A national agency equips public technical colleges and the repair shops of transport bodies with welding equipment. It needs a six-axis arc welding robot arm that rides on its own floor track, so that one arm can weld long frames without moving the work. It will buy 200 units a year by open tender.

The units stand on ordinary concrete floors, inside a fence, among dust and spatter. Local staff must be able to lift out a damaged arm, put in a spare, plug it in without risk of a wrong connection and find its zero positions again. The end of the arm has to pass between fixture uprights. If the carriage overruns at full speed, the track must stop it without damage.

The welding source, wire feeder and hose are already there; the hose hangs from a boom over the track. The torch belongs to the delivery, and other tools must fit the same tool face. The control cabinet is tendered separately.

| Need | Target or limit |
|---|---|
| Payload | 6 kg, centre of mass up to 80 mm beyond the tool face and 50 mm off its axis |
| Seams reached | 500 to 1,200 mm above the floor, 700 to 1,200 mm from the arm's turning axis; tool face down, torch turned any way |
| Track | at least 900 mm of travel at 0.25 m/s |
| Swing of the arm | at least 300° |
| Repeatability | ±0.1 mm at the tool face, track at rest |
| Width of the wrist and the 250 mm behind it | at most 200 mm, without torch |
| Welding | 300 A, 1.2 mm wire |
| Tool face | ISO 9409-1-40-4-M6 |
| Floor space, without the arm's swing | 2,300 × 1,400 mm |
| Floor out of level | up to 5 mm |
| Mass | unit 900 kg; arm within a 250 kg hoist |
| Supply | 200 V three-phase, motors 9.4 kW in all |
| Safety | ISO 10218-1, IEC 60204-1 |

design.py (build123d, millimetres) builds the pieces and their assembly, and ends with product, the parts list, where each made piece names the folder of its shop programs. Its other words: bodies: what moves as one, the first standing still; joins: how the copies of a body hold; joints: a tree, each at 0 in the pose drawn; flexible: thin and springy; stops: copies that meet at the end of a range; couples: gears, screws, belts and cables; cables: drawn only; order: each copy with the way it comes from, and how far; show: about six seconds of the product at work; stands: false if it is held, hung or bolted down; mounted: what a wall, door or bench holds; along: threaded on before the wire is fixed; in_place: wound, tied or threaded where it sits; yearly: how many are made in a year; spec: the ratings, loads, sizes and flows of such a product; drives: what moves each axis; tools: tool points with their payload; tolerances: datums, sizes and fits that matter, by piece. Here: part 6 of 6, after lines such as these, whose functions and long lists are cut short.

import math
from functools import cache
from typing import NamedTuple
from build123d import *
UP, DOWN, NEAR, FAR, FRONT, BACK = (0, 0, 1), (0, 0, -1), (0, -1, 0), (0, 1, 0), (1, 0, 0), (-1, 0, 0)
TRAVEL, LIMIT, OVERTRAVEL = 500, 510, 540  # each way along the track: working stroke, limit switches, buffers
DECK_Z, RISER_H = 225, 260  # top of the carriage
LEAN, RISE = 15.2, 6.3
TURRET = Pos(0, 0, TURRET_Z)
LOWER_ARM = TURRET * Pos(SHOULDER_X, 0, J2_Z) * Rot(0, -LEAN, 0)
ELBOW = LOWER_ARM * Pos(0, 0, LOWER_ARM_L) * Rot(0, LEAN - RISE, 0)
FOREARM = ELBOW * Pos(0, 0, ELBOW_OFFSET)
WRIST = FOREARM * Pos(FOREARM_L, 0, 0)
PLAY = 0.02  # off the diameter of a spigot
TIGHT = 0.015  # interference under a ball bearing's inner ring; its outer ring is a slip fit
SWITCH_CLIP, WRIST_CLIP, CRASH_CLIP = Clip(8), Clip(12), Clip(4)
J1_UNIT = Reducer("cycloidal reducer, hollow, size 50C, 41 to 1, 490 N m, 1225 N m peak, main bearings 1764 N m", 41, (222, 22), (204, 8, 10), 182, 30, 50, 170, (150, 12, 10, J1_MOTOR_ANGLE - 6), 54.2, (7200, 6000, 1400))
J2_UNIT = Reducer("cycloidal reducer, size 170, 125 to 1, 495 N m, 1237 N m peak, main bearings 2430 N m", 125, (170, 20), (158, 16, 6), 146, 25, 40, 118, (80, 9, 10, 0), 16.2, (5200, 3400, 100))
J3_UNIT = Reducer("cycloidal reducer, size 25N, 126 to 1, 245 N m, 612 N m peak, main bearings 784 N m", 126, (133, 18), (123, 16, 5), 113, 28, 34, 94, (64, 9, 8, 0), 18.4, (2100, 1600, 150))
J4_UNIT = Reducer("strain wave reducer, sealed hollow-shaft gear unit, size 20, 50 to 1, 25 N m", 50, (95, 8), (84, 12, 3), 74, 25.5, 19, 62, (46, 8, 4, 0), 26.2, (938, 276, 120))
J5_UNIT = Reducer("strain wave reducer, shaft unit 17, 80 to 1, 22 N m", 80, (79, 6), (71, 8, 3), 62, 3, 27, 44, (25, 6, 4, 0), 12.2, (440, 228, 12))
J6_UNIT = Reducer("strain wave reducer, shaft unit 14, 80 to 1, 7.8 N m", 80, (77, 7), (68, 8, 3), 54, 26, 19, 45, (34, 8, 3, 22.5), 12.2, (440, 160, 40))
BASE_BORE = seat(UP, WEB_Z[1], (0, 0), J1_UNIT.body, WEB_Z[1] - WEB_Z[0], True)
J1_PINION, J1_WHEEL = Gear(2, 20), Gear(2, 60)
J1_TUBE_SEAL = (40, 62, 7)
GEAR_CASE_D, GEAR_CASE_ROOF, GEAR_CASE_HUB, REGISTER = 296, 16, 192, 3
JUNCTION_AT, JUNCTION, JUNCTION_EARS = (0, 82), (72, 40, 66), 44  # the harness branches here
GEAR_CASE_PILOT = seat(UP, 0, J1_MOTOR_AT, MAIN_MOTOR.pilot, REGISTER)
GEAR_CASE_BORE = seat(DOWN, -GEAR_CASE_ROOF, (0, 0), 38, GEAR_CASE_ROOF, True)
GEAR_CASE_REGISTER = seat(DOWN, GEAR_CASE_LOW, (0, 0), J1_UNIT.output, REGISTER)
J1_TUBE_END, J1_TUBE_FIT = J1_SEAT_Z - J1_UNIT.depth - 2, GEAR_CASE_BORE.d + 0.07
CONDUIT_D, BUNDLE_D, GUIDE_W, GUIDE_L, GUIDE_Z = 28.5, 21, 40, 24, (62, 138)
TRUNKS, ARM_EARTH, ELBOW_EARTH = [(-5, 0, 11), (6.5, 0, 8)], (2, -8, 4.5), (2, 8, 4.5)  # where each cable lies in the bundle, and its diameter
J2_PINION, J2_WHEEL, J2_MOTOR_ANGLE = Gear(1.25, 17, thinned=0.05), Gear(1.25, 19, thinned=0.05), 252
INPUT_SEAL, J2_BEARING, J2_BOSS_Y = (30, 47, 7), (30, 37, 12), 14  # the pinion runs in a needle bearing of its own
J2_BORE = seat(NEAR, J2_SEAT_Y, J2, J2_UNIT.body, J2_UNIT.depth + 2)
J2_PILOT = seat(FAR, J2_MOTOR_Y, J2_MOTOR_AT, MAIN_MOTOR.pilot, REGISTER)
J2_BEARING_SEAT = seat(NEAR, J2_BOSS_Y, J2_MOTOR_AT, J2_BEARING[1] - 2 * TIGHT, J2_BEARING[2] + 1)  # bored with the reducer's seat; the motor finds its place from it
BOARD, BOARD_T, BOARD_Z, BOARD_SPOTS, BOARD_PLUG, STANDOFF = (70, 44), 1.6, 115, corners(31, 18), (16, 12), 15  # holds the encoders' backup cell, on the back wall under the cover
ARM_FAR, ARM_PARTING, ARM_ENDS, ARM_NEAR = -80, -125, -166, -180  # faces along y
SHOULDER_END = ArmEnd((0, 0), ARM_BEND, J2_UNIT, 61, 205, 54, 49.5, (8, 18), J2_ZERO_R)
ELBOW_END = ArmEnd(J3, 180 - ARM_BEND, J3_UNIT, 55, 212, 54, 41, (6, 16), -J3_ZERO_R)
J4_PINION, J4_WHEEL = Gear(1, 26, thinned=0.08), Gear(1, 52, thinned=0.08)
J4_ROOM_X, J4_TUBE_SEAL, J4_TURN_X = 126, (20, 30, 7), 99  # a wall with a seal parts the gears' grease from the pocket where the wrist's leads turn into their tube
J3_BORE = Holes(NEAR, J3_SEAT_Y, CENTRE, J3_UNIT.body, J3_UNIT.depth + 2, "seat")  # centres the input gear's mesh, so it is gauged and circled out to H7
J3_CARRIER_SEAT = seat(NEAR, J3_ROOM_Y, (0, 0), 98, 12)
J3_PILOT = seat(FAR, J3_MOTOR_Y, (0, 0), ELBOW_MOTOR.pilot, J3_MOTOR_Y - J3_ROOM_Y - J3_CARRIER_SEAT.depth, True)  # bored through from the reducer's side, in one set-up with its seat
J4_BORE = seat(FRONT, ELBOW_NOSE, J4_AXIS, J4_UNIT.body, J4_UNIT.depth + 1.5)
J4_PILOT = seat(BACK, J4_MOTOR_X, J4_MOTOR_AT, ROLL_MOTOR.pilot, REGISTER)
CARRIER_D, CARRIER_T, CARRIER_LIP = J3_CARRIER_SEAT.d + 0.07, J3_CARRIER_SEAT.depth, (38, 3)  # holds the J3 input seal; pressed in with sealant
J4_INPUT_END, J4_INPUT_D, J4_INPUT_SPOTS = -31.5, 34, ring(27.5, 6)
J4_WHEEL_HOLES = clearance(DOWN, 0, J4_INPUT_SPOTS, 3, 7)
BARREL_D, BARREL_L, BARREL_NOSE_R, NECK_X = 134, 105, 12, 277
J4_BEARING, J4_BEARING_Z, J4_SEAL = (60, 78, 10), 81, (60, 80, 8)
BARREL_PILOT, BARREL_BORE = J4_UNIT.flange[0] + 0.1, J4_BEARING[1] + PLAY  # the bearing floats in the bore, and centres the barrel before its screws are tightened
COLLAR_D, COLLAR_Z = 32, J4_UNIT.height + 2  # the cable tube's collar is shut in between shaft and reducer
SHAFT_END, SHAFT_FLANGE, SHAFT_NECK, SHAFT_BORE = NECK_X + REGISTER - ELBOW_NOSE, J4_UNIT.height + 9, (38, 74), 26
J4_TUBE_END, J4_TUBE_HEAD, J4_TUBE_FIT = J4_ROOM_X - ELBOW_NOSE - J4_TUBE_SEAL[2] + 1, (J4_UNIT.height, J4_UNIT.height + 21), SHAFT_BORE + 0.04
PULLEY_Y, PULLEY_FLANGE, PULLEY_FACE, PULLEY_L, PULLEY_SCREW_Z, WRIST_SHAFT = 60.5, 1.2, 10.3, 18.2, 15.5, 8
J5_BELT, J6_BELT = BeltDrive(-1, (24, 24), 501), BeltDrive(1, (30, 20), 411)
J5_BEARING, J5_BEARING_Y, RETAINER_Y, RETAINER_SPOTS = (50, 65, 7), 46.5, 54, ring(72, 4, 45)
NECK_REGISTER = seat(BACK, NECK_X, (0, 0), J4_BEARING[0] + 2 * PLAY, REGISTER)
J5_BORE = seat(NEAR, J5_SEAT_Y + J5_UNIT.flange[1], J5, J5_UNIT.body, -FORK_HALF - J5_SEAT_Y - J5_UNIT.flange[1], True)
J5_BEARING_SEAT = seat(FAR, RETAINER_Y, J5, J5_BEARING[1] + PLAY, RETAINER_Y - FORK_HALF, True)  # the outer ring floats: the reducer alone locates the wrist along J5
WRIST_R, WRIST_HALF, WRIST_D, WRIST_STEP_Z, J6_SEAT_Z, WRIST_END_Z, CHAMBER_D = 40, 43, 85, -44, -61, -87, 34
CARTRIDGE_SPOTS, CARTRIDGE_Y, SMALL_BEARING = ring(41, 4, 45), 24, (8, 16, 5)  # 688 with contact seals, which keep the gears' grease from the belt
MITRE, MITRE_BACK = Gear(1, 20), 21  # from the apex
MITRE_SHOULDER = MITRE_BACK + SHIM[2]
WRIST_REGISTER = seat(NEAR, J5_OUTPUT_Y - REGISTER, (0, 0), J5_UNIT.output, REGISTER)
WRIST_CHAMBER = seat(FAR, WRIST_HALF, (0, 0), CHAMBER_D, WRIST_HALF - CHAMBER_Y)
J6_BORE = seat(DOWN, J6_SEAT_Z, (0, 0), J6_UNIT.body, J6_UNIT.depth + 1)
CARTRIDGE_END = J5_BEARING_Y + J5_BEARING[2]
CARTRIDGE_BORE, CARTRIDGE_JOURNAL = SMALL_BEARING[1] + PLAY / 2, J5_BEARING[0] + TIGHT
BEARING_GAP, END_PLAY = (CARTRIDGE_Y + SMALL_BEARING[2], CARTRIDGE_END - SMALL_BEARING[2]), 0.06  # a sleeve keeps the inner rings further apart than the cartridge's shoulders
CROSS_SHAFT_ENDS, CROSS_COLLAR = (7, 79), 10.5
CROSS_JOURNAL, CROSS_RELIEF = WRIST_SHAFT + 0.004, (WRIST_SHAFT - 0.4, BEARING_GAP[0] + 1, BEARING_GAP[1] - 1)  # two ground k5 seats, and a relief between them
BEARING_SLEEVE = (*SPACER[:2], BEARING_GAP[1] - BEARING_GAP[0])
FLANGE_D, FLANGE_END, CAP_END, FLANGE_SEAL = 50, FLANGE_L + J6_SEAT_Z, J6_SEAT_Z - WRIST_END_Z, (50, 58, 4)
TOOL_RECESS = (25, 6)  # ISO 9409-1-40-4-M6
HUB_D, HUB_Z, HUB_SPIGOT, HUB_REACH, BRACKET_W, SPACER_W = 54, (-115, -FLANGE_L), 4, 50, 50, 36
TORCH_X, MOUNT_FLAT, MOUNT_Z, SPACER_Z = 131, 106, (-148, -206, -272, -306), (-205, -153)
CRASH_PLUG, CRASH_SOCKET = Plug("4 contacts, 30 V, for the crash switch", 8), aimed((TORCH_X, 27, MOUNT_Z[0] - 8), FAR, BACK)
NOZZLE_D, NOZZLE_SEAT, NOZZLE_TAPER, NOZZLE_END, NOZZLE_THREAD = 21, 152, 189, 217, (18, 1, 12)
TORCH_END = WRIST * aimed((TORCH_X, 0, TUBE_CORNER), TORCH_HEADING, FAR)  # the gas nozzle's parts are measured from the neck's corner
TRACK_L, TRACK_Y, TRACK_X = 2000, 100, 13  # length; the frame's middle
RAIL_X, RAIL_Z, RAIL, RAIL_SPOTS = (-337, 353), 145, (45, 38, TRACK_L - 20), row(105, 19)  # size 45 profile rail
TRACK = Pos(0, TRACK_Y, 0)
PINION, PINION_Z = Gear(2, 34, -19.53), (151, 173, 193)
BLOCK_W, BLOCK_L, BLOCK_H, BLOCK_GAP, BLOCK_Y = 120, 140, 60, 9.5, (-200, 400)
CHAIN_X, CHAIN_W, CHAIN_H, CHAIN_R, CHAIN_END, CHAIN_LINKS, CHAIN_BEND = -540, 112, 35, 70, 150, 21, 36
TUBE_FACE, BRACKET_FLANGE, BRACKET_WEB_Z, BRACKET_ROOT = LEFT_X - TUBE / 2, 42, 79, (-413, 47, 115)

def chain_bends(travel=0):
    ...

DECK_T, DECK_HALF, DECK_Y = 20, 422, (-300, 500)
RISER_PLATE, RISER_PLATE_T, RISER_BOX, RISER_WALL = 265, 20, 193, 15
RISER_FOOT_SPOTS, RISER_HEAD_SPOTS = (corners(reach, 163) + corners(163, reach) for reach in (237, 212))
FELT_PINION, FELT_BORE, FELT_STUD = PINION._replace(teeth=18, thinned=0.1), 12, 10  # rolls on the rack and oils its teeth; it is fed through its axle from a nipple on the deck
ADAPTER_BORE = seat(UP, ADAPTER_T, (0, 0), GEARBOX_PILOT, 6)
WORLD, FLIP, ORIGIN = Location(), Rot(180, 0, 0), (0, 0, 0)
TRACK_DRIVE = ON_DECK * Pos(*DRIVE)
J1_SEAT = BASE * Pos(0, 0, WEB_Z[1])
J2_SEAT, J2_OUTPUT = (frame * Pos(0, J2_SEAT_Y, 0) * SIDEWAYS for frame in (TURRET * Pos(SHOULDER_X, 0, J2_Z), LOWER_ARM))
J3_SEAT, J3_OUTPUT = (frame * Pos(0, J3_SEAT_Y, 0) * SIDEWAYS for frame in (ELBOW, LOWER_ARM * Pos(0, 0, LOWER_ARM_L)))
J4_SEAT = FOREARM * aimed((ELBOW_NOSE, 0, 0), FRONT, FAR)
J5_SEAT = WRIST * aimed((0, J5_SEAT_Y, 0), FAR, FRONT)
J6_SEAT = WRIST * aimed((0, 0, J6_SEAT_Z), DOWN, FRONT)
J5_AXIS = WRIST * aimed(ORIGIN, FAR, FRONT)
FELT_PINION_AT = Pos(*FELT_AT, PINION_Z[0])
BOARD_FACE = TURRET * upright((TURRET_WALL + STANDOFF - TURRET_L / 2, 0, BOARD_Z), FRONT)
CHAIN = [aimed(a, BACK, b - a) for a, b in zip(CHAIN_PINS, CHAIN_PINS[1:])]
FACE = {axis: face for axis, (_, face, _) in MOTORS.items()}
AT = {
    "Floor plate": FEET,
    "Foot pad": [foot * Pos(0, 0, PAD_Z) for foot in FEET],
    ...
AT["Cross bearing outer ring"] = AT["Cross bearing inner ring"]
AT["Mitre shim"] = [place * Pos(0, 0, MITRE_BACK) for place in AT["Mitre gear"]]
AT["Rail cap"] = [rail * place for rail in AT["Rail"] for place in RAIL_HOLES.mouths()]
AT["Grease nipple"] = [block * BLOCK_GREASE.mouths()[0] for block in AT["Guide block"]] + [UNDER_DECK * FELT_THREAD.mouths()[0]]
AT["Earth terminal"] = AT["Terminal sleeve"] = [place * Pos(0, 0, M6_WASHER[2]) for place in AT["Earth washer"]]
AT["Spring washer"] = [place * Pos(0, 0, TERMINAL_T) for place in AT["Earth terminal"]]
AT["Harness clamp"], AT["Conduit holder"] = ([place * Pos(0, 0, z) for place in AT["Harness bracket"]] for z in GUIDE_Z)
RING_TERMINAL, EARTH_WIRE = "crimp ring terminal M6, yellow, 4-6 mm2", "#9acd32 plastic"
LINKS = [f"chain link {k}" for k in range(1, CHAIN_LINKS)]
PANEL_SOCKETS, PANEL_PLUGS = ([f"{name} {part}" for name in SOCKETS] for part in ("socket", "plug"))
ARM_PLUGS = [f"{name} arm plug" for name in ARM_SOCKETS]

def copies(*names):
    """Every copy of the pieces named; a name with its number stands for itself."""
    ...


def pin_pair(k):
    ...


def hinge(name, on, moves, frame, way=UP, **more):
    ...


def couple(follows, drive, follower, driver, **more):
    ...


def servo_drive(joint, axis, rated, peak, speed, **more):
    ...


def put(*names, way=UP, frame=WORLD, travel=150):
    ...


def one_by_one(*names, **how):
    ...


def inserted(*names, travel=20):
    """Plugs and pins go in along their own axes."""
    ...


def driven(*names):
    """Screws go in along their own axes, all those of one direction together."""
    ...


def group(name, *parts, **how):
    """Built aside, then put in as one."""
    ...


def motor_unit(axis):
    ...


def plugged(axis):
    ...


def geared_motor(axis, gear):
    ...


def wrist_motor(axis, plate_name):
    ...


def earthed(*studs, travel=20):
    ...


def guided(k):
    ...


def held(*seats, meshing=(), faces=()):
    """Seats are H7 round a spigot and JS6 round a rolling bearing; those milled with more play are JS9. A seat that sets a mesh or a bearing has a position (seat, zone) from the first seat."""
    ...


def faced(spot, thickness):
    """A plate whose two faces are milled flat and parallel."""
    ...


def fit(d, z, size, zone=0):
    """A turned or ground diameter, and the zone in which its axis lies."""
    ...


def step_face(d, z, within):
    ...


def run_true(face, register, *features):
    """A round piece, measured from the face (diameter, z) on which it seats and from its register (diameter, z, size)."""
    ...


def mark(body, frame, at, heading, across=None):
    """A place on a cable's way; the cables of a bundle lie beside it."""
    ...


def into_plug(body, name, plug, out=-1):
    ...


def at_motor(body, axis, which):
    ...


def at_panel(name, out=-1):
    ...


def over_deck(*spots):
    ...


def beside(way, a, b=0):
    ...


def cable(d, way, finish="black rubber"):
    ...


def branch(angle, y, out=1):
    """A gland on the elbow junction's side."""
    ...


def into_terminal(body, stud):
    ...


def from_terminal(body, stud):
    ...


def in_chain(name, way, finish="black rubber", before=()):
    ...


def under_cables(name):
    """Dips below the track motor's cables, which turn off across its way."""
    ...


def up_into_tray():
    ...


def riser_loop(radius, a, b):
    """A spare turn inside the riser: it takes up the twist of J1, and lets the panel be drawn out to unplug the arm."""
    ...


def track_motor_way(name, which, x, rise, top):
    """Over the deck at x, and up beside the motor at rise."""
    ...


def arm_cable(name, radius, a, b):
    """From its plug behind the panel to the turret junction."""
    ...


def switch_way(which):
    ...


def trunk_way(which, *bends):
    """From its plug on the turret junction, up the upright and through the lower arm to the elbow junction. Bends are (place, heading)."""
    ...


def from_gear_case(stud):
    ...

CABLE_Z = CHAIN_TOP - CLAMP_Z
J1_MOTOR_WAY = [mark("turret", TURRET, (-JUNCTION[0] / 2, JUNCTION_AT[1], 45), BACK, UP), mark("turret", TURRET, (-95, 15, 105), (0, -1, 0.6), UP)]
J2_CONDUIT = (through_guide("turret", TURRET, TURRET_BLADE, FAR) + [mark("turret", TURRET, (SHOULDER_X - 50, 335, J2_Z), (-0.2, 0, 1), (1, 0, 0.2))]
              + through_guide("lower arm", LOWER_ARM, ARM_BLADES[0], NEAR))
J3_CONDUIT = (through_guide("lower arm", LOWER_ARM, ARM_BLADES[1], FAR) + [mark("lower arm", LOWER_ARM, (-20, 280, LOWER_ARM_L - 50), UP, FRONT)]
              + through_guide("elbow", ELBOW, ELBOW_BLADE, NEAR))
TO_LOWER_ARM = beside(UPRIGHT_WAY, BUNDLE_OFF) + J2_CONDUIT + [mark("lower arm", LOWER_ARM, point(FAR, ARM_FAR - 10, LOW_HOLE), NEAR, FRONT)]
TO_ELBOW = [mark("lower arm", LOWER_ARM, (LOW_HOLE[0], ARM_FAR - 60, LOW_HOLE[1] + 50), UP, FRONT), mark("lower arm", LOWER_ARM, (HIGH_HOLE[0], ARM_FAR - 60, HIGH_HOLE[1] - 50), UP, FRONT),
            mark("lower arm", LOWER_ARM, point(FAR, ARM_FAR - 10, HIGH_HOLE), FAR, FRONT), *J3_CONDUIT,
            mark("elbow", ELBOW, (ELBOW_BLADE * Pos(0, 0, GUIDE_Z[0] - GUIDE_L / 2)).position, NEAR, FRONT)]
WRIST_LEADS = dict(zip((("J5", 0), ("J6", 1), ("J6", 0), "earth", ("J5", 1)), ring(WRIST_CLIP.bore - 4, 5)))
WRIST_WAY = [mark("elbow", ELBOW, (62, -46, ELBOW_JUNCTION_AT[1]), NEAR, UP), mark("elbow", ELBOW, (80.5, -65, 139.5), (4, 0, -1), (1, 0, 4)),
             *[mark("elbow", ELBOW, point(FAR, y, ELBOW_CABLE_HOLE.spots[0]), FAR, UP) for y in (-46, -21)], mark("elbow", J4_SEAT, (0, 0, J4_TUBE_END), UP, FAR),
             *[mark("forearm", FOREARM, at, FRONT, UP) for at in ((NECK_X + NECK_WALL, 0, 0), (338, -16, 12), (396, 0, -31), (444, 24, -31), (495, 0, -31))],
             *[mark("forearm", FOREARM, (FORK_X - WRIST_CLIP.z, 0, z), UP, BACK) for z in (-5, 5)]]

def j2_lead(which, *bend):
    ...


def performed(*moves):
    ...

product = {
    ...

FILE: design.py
    "joints": [
        {"name": "track", "type": "slide", "on": "frame", "moves": "carriage", "at": [0, TRACK_Y, DECK_Z], "axis": list(FAR), "range": [-TRAVEL, TRAVEL]},
        *[hinge(link, on, link, place, range=[-bend, CHAIN_BEND - bend], limp=True) for link, on, place, bend in zip(LINKS, ["carriage"] + LINKS, CHAIN[1:], chain_bends())],
        hinge("track pinion", "carriage", "track pinion", TRACK_DRIVE),
        hinge("track rotor", "carriage", "track rotor", FACE["Track"], DOWN),
        hinge("felt pinion", "carriage", "felt pinion", FELT_PINION_AT),
        # J2 to J6 end at the safely limited positions of their drives (ISO 10218-1, 5.12.3), which drop the brakes.
        hinge("J1", "carriage", "turret", J1_SEAT, range=[-165, 165]),
        hinge("J1 input", "turret", "J1 input", J1_SEAT),
        hinge("J1 rotor", "turret", "J1 rotor", FACE["J1"], DOWN),
        hinge("J2", "turret", "lower arm", J2_SEAT, DOWN, range=[LEAN - 75, LEAN + 135]),
        hinge("J2 input", "turret", "J2 input", J2_SEAT, DOWN),
        hinge("J2 rotor", "turret", "J2 rotor", FACE["J2"], DOWN),
        hinge("J3", "lower arm", "elbow", J3_SEAT, DOWN, range=[RISE - LEAN - 170, RISE - LEAN + 83]),
        hinge("J3 rotor", "elbow", "J3 rotor", FACE["J3"], DOWN),
        hinge("J4", "elbow", "forearm", J4_SEAT, range=[-180, 180]),
        hinge("J4 input", "elbow", "J4 input", J4_SEAT),
        hinge("J4 rotor", "elbow", "J4 rotor", FACE["J4"]),
        hinge("J5", "forearm", "wrist", J5_AXIS, range=[-220, 40]),
        hinge("J5 input", "forearm", "J5 input", J5_SEAT),
        hinge("J5 rotor", "forearm", "J5 rotor", FACE["J5"], DOWN),
        hinge("J6", "wrist", "torch", J6_SEAT, range=[-360, 360]),
        hinge("J6 input", "wrist", "J6 input", J6_SEAT),
        hinge("cross shaft", "wrist", "cross shaft", J5_AXIS * Pos(0, 0, CARTRIDGE_Y)),
        hinge("J6 rotor", "forearm", "J6 rotor", FACE["J6"]),
    ],
    "stops": [{"joint": "track", "at": side * OVERTRAVEL, "between": [f"Striker-{k}", f"Buffer-{k}"]} for k, side in ((1, -1), (2, 1))],
    "couples": [
        couple("track pinion", "track", "Track pinion", "Rack", ratio=math.degrees(1 / PINION.radius)),
        couple("track rotor", "track pinion", "Gearbox input", "Gearbox output", ratio=20, unit=True),
        couple("felt pinion", "track", "Felt pinion", "Rack", ratio=math.degrees(1 / FELT_PINION.radius)),
        couple("J1 input", "J1", "J1 centre gear", "J1 reducer output", ratio=J1_UNIT.ratio - 1, unit=True),  # counted from the turret, which turns with the output
        couple("J1 rotor", "J1 input", "J1 pinion", "J1 centre gear", ratio=-J1_WHEEL.teeth / J1_PINION.teeth),
        couple("J2 input", "J2", "J2 centre gear", "J2 reducer output", ratio=J2_UNIT.ratio, unit=True),
        couple("J2 rotor", "J2 input", "J2 pinion", "J2 centre gear", ratio=-J2_WHEEL.teeth / J2_PINION.teeth),
        couple("J3 rotor", "J3", "J3 input gear", "J3 reducer output", ratio=-J3_UNIT.ratio, unit=True),
        couple("J4 input", "J4", "J4 reducer input", "J4 reducer output", ratio=-J4_UNIT.ratio, unit=True),
        couple("J4 rotor", "J4 input", "J4 pinion", "J4 wheel", ratio=-J4_WHEEL.teeth / J4_PINION.teeth),
        couple("J5 input", "J5", "J5 reducer input", "J5 reducer output", ratio=-J5_UNIT.ratio, unit=True),
        couple("J5 rotor", "J5 input", "J5 pulley-1", "J5 pulley-2", belt="J5 belt-1"),
        couple("J6 input", "J6", "J6 reducer input", "J6 reducer output", ratio=-J6_UNIT.ratio, unit=True),
        # When J5 swings, the mitre gears roll on each other and turn J6 by an eightieth of that; the controller makes up for it, and these couples leave it out
        couple("cross shaft", "J6 input", "Mitre gear-1", "Mitre gear-2", ratio=-1),
        couple("J6 rotor", "cross shaft", "J6 motor pulley", "J6 shaft pulley", belt="J6 belt-1"),
    ],
    "drives": [
        servo_drive("track", "Track", 3000, 6000, 300),  # the drive limits the torque to what module 2 teeth bear
        servo_drive("J1", "J1", 490, 1225, 175),
        servo_drive("J2", "J2", 495, 1237, 175),
        servo_drive("J3", "J3", 245, 612, 185),
        servo_drive("J4", "J4", 25, 56, 330),
        servo_drive("J5", "J5", 18, 43, 360),
        servo_drive("J6", "J6", 7.8, 23, 600, **{"with": "J5"}),
    ],
    "tools": [{"on": "Tool flange-1", "at": list((J6_SEAT * Pos(0, 0, FLANGE_END)).position), "payload_kg": 6}],
    # The controller stands in a cabinet of its own. Its rails and what they feed:
    #   200 V three-phase, 30 A, through a 32 A breaker and the two-channel stop contactors to seven servo drives.
    #     Track drive, limited to 7 A (14 A peak): track motor, by the 13 mm cable (4 x 1.5 mm2 and a brake pair) through the chain; plug of 30 A.
    #     J1 and J2 drives, 9 A (27 A peak): 14 mm main cable (10 x 1.5 mm2), main power socket of 35 A, turret junction, 9 mm leads; plugs of 30 A.
    #     J3 drive, 6 A (18 A peak): the same way, then by the 11 mm trunk (plug of 23 A) to the elbow junction, 8 mm lead; plug of 20 A.
    #     J4, J5, J6 drives, 1.6, 0.9, 0.9 A (5, 2.7, 2.7 A peak): 12 mm wrist cable (22 x 0.34 mm2), wrist power socket of 7.5 A, the trunk, 5 mm and 4 mm leads; plugs of 8 and 5 A.
    #   24 V, 5 A: seven brakes, each on its drive's brake output, the arm's by six pairs in the wrist cable and on in each motor's lead.
    #   24 V, 1 A: the safety relay and the coils of both stop contactors. Each of these inputs opens the contactors and drops all brakes:
    #     the emergency stop buttons on cabinet, teach pendant and fence, the pendant's enabling switch and the fence's gate, each by two break contacts and a cable of the cabinet's own;
    #     both limit switches, by 4 mm leads to the track signal socket and a 6 mm cable through the chain;
    #     the torch's crash switch, by two break contacts, its M8 plug and a 4 mm lead (4 x 0.25 mm2) that is tied to the welder's hose; a cut or unplugged lead stops the robot too.
    #   5 V, 0.15 A from each drive: its encoder; the track's by a 6 mm cable through the chain, the arm's by the 12 mm signal cable, the signal socket and both junctions.
    #   3.6 V lithium AA cell on the battery board, behind a diode and 100 ohms, by a 3 mm lead to the turret junction: keeps the arm's six encoders counting for two years, unplugged or not.
    #     A capacitor of 0.22 F keeps them for a quarter of an hour while the cell is changed. The track's encoder has a cell on its drive.
    #   Protective earth (IEC 60204-1, 8.2), by way of no plug and no bearing: 6 mm2 from the cabinet's earth bar to the frame, from the frame to the tray and through the chain
    #     to the riser, and from the riser to the panel and through J1 to the gear case; 4 mm2 from there to the lower arm and to the elbow junction, and on to elbow and forearm.
    #     The milled faces by which carriage, riser, arm plate and base, and gear case and turret, are bolted together are masked from the paint. Each motor's cable has an earth core besides.
    # The chain's cables are of the high-flex kind for a radius of five diameters, the arm's for a twist of 360 degrees a metre.
    # The harness parts at the two trunk plugs, which pass the holes in turret and lower arm; the wrist's flat plugs and ring terminal pass the J4 tube one by one.
    # The robot works inside a fence, which is the only guard of arm, carriage and rack.
    # The cables from the cabinet are drawn from the clamp in the tray, the earth lead from the floor, and the crash switch's lead from its clip
    "cables": [
        in_chain("Signal", over_deck((-310, 50)) + at_panel("Signal")),
        in_chain("Wrist power", over_deck((-400, 71), (-300, 91)) + at_panel("Wrist power")),
        in_chain("Main power", over_deck((-400, 86), (-286, 137)) + at_panel("Main power")),
        in_chain("Track motor", track_motor_way("Track motor", 0, -395, -88, 580)),
        in_chain("Track encoder", track_motor_way("Track encoder", 1, -407, -72, 620)),
        in_chain("Track signal", under_cables("Track signal") + [mark("carriage", WORLD, (-255, 128, CABLE_Z - 18), FRONT)] + at_panel("Track signal")),
        cable(4, switch_way(0)),
        cable(4, switch_way(1)),
        arm_cable("Main power", 140, 0, 7),
        arm_cable("Wrist power", 120, 6.3, -4.6),
        arm_cable("Signal", 100, -6.3, -4.6),
        cable(3, [mark("turret", BOARD_FACE, (*BOARD_PLUG, BOARD_T), UP), mark("turret", TURRET, (-JUNCTION[0] / 2, JUNCTION_AT[1] + 11, 60), FRONT)]),
        cable(9, beside(J1_MOTOR_WAY, -10) + at_motor("turret", "J1", 0)),
        cable(6, beside(J1_MOTOR_WAY, 10) + at_motor("turret", "J1", 1)),
        j2_lead(0, (102, 105, 264), (0, 1, 1)),
        j2_lead(1, (96, 135, 262), (0, 1, 0.8)),
        cable(TRUNKS[0][2], trunk_way(0, ((8, 58, 144.5), (1, -1, 0)), ((78, 12, 142), (1, -0.3, -0.2)))),
        cable(TRUNKS[1][2], trunk_way(1, ((38, 62, 124), (0.7, -0.7, 0.1)), ((84, 14, 128), (1, -0.6, 0.1)))),
        # Two-part corrugated PA12 conduit, size 23, is shut round the bundle and carries itself as an arch.
        cable(CONDUIT_D, J2_CONDUIT, "black plastic"),
        cable(CONDUIT_D, J3_CONDUIT, "black plastic"),
        cable(8, branch(255, -21) + [mark("elbow", ELBOW, (44, 20, 88), FAR)] + at_motor("elbow", "J3", 0)),
        cable(6, branch(285, -21) + [mark("elbow", ELBOW, (62, 20, 88), FAR)] + at_motor("elbow", "J3", 1)),
        cable(5, branch(110, -18) + at_motor("elbow", "J4", 0)),
        cable(4, branch(120, -30) + at_motor("elbow", "J4", 1)),
        *[cable(4, beside(WRIST_WAY, *WRIST_LEADS[axis, which]) + ([mark("forearm", FOREARM, (J6_BELT.x + 15, y, 27), BACK)] if y else []) + at_motor("forearm", axis, which))
          for axis, ys in (("J5", (13, 30)), ("J6", (None, None))) for which, y in enumerate(ys)],
        cable(4, [mark("torch", AT["Crash lead clip"][0], (0, y, CRASH_CLIP.z), NEAR) for y in (5, -15)] + into_plug("torch", "Crash switch plug", CRASH_PLUG)),
        cable(5, [mark("frame", TRACK, (TUBE_FACE - 20, -700, 2.5), FAR)] + into_terminal("frame", "supply"), EARTH_WIRE),
        cable(5, from_terminal("frame", "frame to tray") + into_terminal("frame", "tray"), EARTH_WIRE),
        in_chain("Earth", under_cables("Earth") + [mark("carriage", WORLD, (-225, 85, CABLE_Z - 18), FRONT)] + into_terminal("carriage", "riser"), EARTH_WIRE, up_into_tray()),
        cable(5, from_terminal("carriage", "riser to panel") + into_terminal("carriage", "panel"), EARTH_WIRE),
        cable(5, from_terminal("carriage", "riser to turret") + riser_loop(160, 10.5, 5)[1:] + [mark("turret", TURRET, (-25, 6, 20), BACK)] + into_terminal("turret", "turret"), EARTH_WIRE),
        cable(ARM_EARTH[2], from_gear_case("turret to lower arm") + beside(TO_LOWER_ARM, *ARM_EARTH[:2]) + [mark("lower arm", LOWER_ARM, (-40, ARM_FAR - 30, 205), DOWN)]
              + into_terminal("lower arm", "lower arm"), EARTH_WIRE),
        cable(ELBOW_EARTH[2], from_gear_case("turret to elbow") + beside(TO_LOWER_ARM + TO_ELBOW, *ELBOW_EARTH[:2]) + branch(150, -25, -1), EARTH_WIRE),
        cable(4.5, branch(225, -36) + into_terminal("elbow", "elbow"), EARTH_WIRE),
        cable(4, beside(WRIST_WAY, *WRIST_LEADS["earth"]) + [mark("forearm", FOREARM, *bend) for bend in (((485, 22, 34), BACK), ((400, 22, 34), BACK), ((364, 48, 0), FAR))]
              + into_terminal("forearm", "forearm"), EARTH_WIRE),
    ],
    "order": [
        *put("Floor plate"),
        *group("track frame", put("Left tube"), put("Cross tube"), put("Right tube", way=FRONT), put("End plate", way=NEAR), put("Joint plate", way=FAR), put("Foot pad", way=DOWN), put("Gusset"),
               put("Left seat", "Right seat"), put("Buffer seat"), put("Buffer rib")),
        *put("Hold-down washer", travel=20),
        *driven("Levelling screw", "Hold-down screw"),
        *earthed("supply", "frame to riser", "frame to tray"),
        *put("Rail", "Rack"),
        *driven("Rail screw", "Rack screw"),
        *put("Rail cap", travel=10),
        *put("Rack shoulder"),
        *put("Limit flag", way=FRONT, travel=20),
        *driven("Shoulder bar screw", "Flag screw"),
        *put("Guide block-1", "Guide block-2", way=NEAR, travel=800),
        *put("Guide block-3", "Guide block-4", way=FAR, travel=800),
        *inserted(*copies("Grease nipple")[:4]),
        *put("Buffer-1", way=FAR, travel=30),
        *put("Buffer-2", way=NEAR, travel=30),
        *put("Tray bracket", way=BACK),
        *driven("Tray bracket screw"),
        *group("tray", put("Tray"), put("Chain foot", "Cable clamp-1", "Tray grommet"), driven("Chain foot screw", "Clamp screw-1", "Clamp screw-2"), earthed("tray"), inserted("Earth nut-1")),
        # The links snap onto each other's pins, and their lids are clipped on over the cables
        *[{"put": [link], "in_place": "threaded"} for link in copies("Chain head", "Chain link")[::-1]],
        *driven("Tray screw"),
        *put("Tray nut", way=DOWN, travel=15),
        *group("carriage", put("Carriage plate"), put("Deck grommet", "Grease nipple-5", *pin_pair(3)), put("Datum bar", "Striker", "P-clip", way=DOWN),
               put("Felt pinion axle", "Felt pinion", way=DOWN), driven("Datum bar screw", "Striker screw", "P-clip screw-1", "P-clip screw-2")),
        *driven("Block screw"),
        *put("Left skirt", way=BACK, travel=9),
        *group("right skirt", put("Right skirt"), put("Limit switch", way=BACK, travel=30), driven("Switch screw"), way=FRONT),
        *put("Bellows tab", way=FAR),
        *driven("Skirt screw", "Tab screw"),
        *group("chain bracket", put("Chain post"), put("Post foot", way=DOWN), put("Chain arm", way=BACK), put("Cable clamp-2", way=DOWN), driven("Clamp screw-3", "Clamp screw-4")),
        *driven("Post screw", "Chain head screw"),
        *put("Post cap"),
        {"group": "track gearbox", "steps": put("Gearbox case", "Gearbox bell", "Gearbox output", "Gearbox input") + put("Adapter plate", way=DOWN) + driven("Gearbox screw") + put("Track pinion", way=DOWN)
         + put("Pinion cap", way=DOWN) + driven("Pinion cap screw", "Track pinion set screw")},
        {"put": ["@track gearbox"], "path": [[5, 0, 0], [0, 0, 120]]},
        *put("Tension strip"),
        *driven("Strip screw"),
        *put("Jack nut", way=FRONT, travel=15),
        *driven("Jack screw", "Adapter screw"),
        *group("track motor", motor_unit("Track")),
        *driven("Track motor screw"),
        *group("riser", put("Riser foot"), put("Wide wall"), put("Narrow wall", "Panel wall"), put("Riser rib"), put("Riser lug"), put(*pin_pair(4)), travel=600),
        *[{"put": [screw for screw, (x, _) in zip(copies("Riser screw"), RISER_FOOT_SPOTS) if x * side > 0], "path": [[0, 0, 50], [130 * side, 0, 0]]} for side in (-1, 1)],
        *earthed("riser", "riser to panel"),
        *group("arm plate", put("Arm plate"), put(*pin_pair(1))),
        *driven("Arm plate screw"),
        # The base is wired on the bench: the junction's three cables go down the J1 tube and get their plugs, which then drop through the arm plate and are drawn out of the riser's window.
        *group("base", one_by_one("Base", "Stop pin", "Stop sleeve"),
               group("J1 reducer", put("J1 reducer case", "J1 reducer output", "J1 centre gear"), put("J1 tube seal", "Grease plug-3", way=DOWN)), driven("J1 case screw"),
               group("gear case", put("Gear case"), put("J1 cable tube", way=DOWN), put(*pin_pair(2), "Grease plug-1"), travel=200), driven("J1 output screw"),
               put("Turret junction"), driven("Junction screw"), earthed("turret", "turret to lower arm", "turret to elbow")),
        *driven("Base screw"),
        *plugged("Track"),
        *earthed("riser to turret", travel=2 * RISER_PLATE),
        {"group": "connector panel", "steps": put("Connector panel") + put(*PANEL_SOCKETS, way=BACK) + driven("Socket screw") + earthed("panel") + inserted("Earth nut-2", *ARM_PLUGS)},
        {"put": ["@connector panel"], "path": [[-70, 0, 0], [0, 30, 0], [-70, 0, 0], [0, 0, 400]]},
        *put("Panel screw", way=BACK, travel=90),
        *put(*PANEL_PLUGS, way=BACK, travel=25),
        *group("turret", put("Turret"), put("Board standoff", way=FRONT, travel=30), driven("Standoff screw"), put("Battery board", way=FRONT, travel=30), driven("Board screw"), travel=220),
        *driven("Turret screw"),
        *geared_motor("J1", "J1 pinion"),
        *plugged("J1"),
        *inserted("Trunk power plug", "Trunk signal plug"),
        *put("Access plug", travel=20),
        *put("Turret grommet", "Input seal-1", "Grease plug-2", way=FAR, travel=40),
        *put("J2 needle bearing", way=NEAR, travel=90),
        *group("J2 reducer", put("J2 reducer case", "J2 reducer output", "J2 centre gear"), put("J2 O-ring", way=FAR, travel=40), inserted("Grease plug-4"), way=NEAR),
        *driven("J2 case screw"),
        *geared_motor("J2", "J2 pinion"),
        *plugged("J2"),
        *guided(1),
        *put("Turret cover", travel=45),
        *driven("Turret cover screw"),
        *group("lower arm", put("Lower arm"), put("Arm grommet", "Upper grommet", "J2 pin", "J3 pin", way=FAR), way=NEAR),
        *put("J2 clamp ring", "J3 clamp ring", way=NEAR),
        *earthed("lower arm"),
        *driven("J2 output screw"),
        *guided(2),
        *guided(3),
        *group("elbow", put("Elbow"), group("seal carrier", put("Seal carrier"), put("Input seal-2", way=FAR), way=NEAR), one_by_one("Cable bush", "J4 tube seal", frame=J4_SEAT), inserted("Elbow plug"), inserted("Eye bolt", travel=30),
               group("J3 reducer", put("J3 reducer case", "J3 reducer output"), put("J3 O-ring", way=FAR, travel=40), inserted("Grease plug-5"), way=NEAR), driven("J3 case screw"),
               put("Elbow junction", way=FAR), driven("Elbow junction screw"), way=FAR),
        *driven("J3 output screw"),
        *geared_motor("J3", "J3 input gear"),
        *plugged("J3"),
        *put("Shoulder cover", "Upper cover", way=NEAR),
        *driven("Arm cover screw"),
        *group("J4 reducer", put("J4 reducer case", "J4 reducer output", "J4 reducer input"), put("J4 O-ring", "J4 wheel", way=DOWN, frame=J4_SEAT), driven("J4 wheel screw"), frame=J4_SEAT),
        *driven("J4 case screw"),
        *geared_motor("J4", "J4 pinion"),
        *plugged("J4"),
        *earthed("elbow"),
        *guided(4),
        *group("hollow shaft", put("Hollow shaft"), put("J4 cable tube", way=DOWN, frame=J4_SEAT), inserted("Neck pin"), frame=J4_SEAT),
        *driven("J4 output screw"),
        *put("Barrel", frame=J4_SEAT),
        *put("J4 bearing inner ring", "J4 bearing outer ring", frame=J4_SEAT),
        *driven("Barrel screw", "Gauge hole plug"),
        *one_by_one("J4 circlip", "J4 seal", frame=J4_SEAT),
        *put("Forearm", frame=J4_SEAT),
        *driven("Neck screw"),
        *one_by_one("Elbow grommet", "Elbow cover", way=NEAR),
        *driven("Elbow cover screw"),
        *earthed("forearm"),
        *group("fork lid", put("Fork lid"), inserted("Wrist lead clip"), driven("P-clip screw-3"), inserted("Clip nut"), frame=J4_SEAT, travel=200),
        *driven("Fork lid screw"),
        *group("wrist", put("Wrist"), inserted("Wrist plug", "J5 pin"), frame=J4_SEAT),
        *put("J5 reducer case", "J5 reducer output", "J5 reducer input", way=NEAR),
        *put("J5 clamp ring", way=FAR),
        *driven("J5 case screw", "J5 output screw"),
        # Each cross bearing is pressed on by its inner ring, with the shaft backed at its end; the outer rings slide into the cartridge.
        *group("cartridge", put("Cross shaft"), put("Cross bearing inner ring-1", "Cross bearing outer ring-1", way=FAR), one_by_one("Bearing sleeve", "Cartridge", way=FAR),
               put("Cross bearing inner ring-2", "Cross bearing outer ring-2", way=FAR), one_by_one("Mitre shim-1", "Mitre gear-1", way=NEAR), driven("Mitre set screw-1"), way=FAR),
        *driven("Cartridge screw"),
        *put("J5 bearing inner ring", "J5 bearing outer ring", way=FAR),
        *put("Retainer", "Pulley spacer", way=FAR),
        *driven("Retainer screw"),
        *group("J6 reducer", put("J6 reducer case", "J6 reducer output", "J6 reducer input"), one_by_one("Mitre shim-2", "Mitre gear-2", way=DOWN, frame=J6_SEAT), driven("Mitre set screw-2"), frame=J6_SEAT),
        *group("wrist cap", put("Wrist cap"), put("Flange seal", frame=J6_SEAT), frame=J6_SEAT),
        *put("Tool flange", frame=J6_SEAT),
        *driven("Wrist cap screw", "J6 output screw"),
        *wrist_motor("J5", "Motor plate-1"),
        *wrist_motor("J6", "Motor plate-2"),
        *put("J5 pulley-1", "J5 pulley-2", way=NEAR),
        *put("J6 motor pulley", "J6 shaft pulley", way=FAR),
        *driven("Pulley set screw"),
        # The endless belts are laid over the pulleys with the motor plates slid forward; the plates are pulled back by their ears, and screwed down.
        {"put": copies("J5 belt", "J6 belt"), "in_place": "wound"},
        *driven("Motor plate screw"),
        *put("Belt cover-1", way=NEAR),
        *put("Belt cover-2", way=FAR),
        *driven("Belt cover screw"),
        *group("torch hub", put("Torch hub"), put("Tool pin", frame=WRIST), inserted("Bracket dowel-1", "Bracket pin-1"), frame=J6_SEAT),
        *driven("Torch hub screw"),
        *put("Torch angle", way=FRONT, frame=WRIST),
        *driven("Torch angle screw"),
        *group("torch spacer", put("Torch spacer"), inserted("Bracket dowel-2", "Bracket pin-2", "Bracket dowel-3", "Bracket pin-3"), way=FRONT, frame=WRIST),
        *put("Crash mount head", "Crash mount boot", "Crash mount holder", way=FRONT, frame=WRIST),
        *driven("Crash mount screw"),
        *inserted("Crash switch plug", "Crash lead clip"),
        *driven("P-clip screw-4"),
        *put("Index pin", way=FRONT, frame=WRIST, travel=20),
        *put("Neck O-ring", frame=J6_SEAT, travel=30),
        *group("torch neck", put("Torch neck"), [{"put": copies("Neck sleeve"), "along": "Torch neck-1"}], frame=J6_SEAT),
        *driven("Neck clamp screw"),
        *put("Diffuser", frame=TORCH_END),
        {"put": copies("Wire liner"), "in_place": "threaded"},
        *driven("Liner set screw"),
        *one_by_one("Insulator", "Contact tip", "Gas nozzle", frame=TORCH_END),
    ],
    "tolerances": {
        "Carriage plate": faced((RAIL_X[1], BLOCK_Y[0]), DECK_T),
        "Arm plate": faced((RISER_BOX, 0), RISER_PLATE_T),
        "Base": held(BASE_BORE),
        "Gear case": held(GEAR_CASE_REGISTER, GEAR_CASE_BORE, meshing=[(GEAR_CASE_PILOT, 0.1)]),
        "Turret": held(J2_BORE, meshing=[(J2_BEARING_SEAT, 0.05), (J2_PILOT, 0.1)]),
        "Lower arm": held(SHOULDER_END.register, ELBOW_END.register),
        "Elbow": held(J3_BORE, J3_CARRIER_SEAT, meshing=[(J3_PILOT, 0.03), (J4_BORE, 0.05), (J4_PILOT, 0.05)]),
        "Forearm": held(J5_BORE, NECK_REGISTER, meshing=[(J5_BEARING_SEAT, 0.04)]),
        "Wrist": held(WRIST_CHAMBER, meshing=[(WRIST_REGISTER, 0.04), (J6_BORE, 0.04)], faces=[step_face(WRIST_D - 5, J6_SEAT_Z, 0.05)]),
        "Adapter plate": held(ADAPTER_BORE),
        "J1 cable tube": run_true((J1_TUBE_FIT + 1, -GEAR_CASE_ROOF), (J1_TUBE_FIT, -GEAR_CASE_ROOF / 2, "js7"), fit(J1_TUBE_SEAL[0], J1_TUBE_END + 8, "h9", 0.1)),

        "Seal carrier": run_true((CARRIER_D - 2, CARRIER_T), (CARRIER_D, CARRIER_T / 2, "js7"), fit(INPUT_SEAL[1], CARRIER_T / 2, "H8", 0.05)),
        "J4 wheel": run_true((J4_INPUT_D - 1, J4_WHEEL_HOLES.depth), (J4_INPUT_D, J4_WHEEL_HOLES.depth + 1, "H7")),
        "Barrel": run_true((BARREL_D - 10, 0), (BARREL_PILOT, 5, "H7"), fit(BARREL_BORE, J4_BEARING_Z + 5, "JS6", 0.05), fit(J4_SEAL[1], BARREL_L - 5, "H8", 0.1)),
        "Hollow shaft": run_true((J4_UNIT.output - 5, J4_UNIT.height), (J4_UNIT.output, J4_UNIT.height - 1, "H6"), fit(J4_BEARING[0] + TIGHT, J4_BEARING_Z + 5, "js6", 0.01),
                                 fit(SHAFT_BORE, COLLAR_Z + 10, "H7", 0.05)),
        "J4 cable tube": run_true((COLLAR_D - 2, COLLAR_Z), (J4_TUBE_FIT, COLLAR_Z + 10, "js7"), fit(J4_TUBE_SEAL[0], J4_TUBE_END + 5, "h9", 0.1)),
        "Cartridge": run_true((J5_BEARING[0], WRIST_HALF), (CHAMBER_D - PLAY, WRIST_HALF - 8, "h6"), fit(CARTRIDGE_JOURNAL, CARTRIDGE_END - 3, "js6", 0.03), fit(CARTRIDGE_BORE, CARTRIDGE_END - 3, "JS6", 0.03),
                              fit(CARTRIDGE_BORE, CARTRIDGE_Y + 3, "JS6", 0.03), *[step_face(CARTRIDGE_BORE - 1, z, 0.02) for z in (BEARING_GAP[0], BEARING_GAP[1] - END_PLAY)]),
        "Cross shaft": run_true((CROSS_COLLAR - 1, CARTRIDGE_Y), (CROSS_JOURNAL, CARTRIDGE_Y + 3, "js5"), fit(CROSS_JOURNAL, CARTRIDGE_END - 3, "js5", 0.01),
                                *[fit(WRIST_SHAFT - PLAY / 2, z, "js6", 0.01) for z in (MITRE_BACK, PULLEY_Y)], step_face(CROSS_COLLAR - 1, MITRE_SHOULDER, 0.05)),
        "Bearing sleeve": run_true((CROSS_COLLAR - 1, 0), (CROSS_COLLAR, BEARING_SLEEVE[2] / 2, "h11"), step_face(CROSS_COLLAR - 1, BEARING_SLEEVE[2], 0.02)),
        "Wrist cap": run_true((J6_UNIT.body + 5, J6_UNIT.flange[1]), (J6_UNIT.flange[0], J6_UNIT.flange[1] / 2, "H7"), fit(FLANGE_SEAL[1], CAP_END - 2, "H8", 0.05)),
        "Tool flange": run_true((J6_UNIT.output - 3, J6_UNIT.height), (J6_UNIT.output, J6_UNIT.height - 1, "H7"), fit(TOOL_RECESS[0], FLANGE_END - 3, "H7", 0.05), fit(FLANGE_D, CAP_END, "h8", 0.05)),
        "Torch hub": run_true((TOOL_RECESS[0] + 5, HUB_Z[1]), (TOOL_RECESS[0] - PLAY, HUB_Z[1] + HUB_SPIGOT / 2, "h8")),
    },
    "show": performed(
        (1.4, (-250, -30, 45, -15, 25, -35, 40)),
        (2.2, (250, -30, 45, -15, 25, -35, 40)),
        (1.2, (250, 25, 52, -26, -30, -25, -60)),
        (1.4, (0, 0, 0, 0, 0, 0, 0)),
    ),
    "spec": {"grams": 730000, "volts": 200, "watts": 9400, "mates": [["Tool flange-1", "PCD 40"]],
             "flows": [{"of": "argon", "bar": 0.1, "in": list((WRIST * Pos(TORCH_X + 6, 0, MOUNT_Z[0] - 5)).position), "out": list((TORCH_END * Pos(5, 0, NOZZLE_END - 2)).position), "bore": 2}]},
    "stands": False,
    "mounted": copies("Floor plate"),  # by two M16 floor anchors each
}
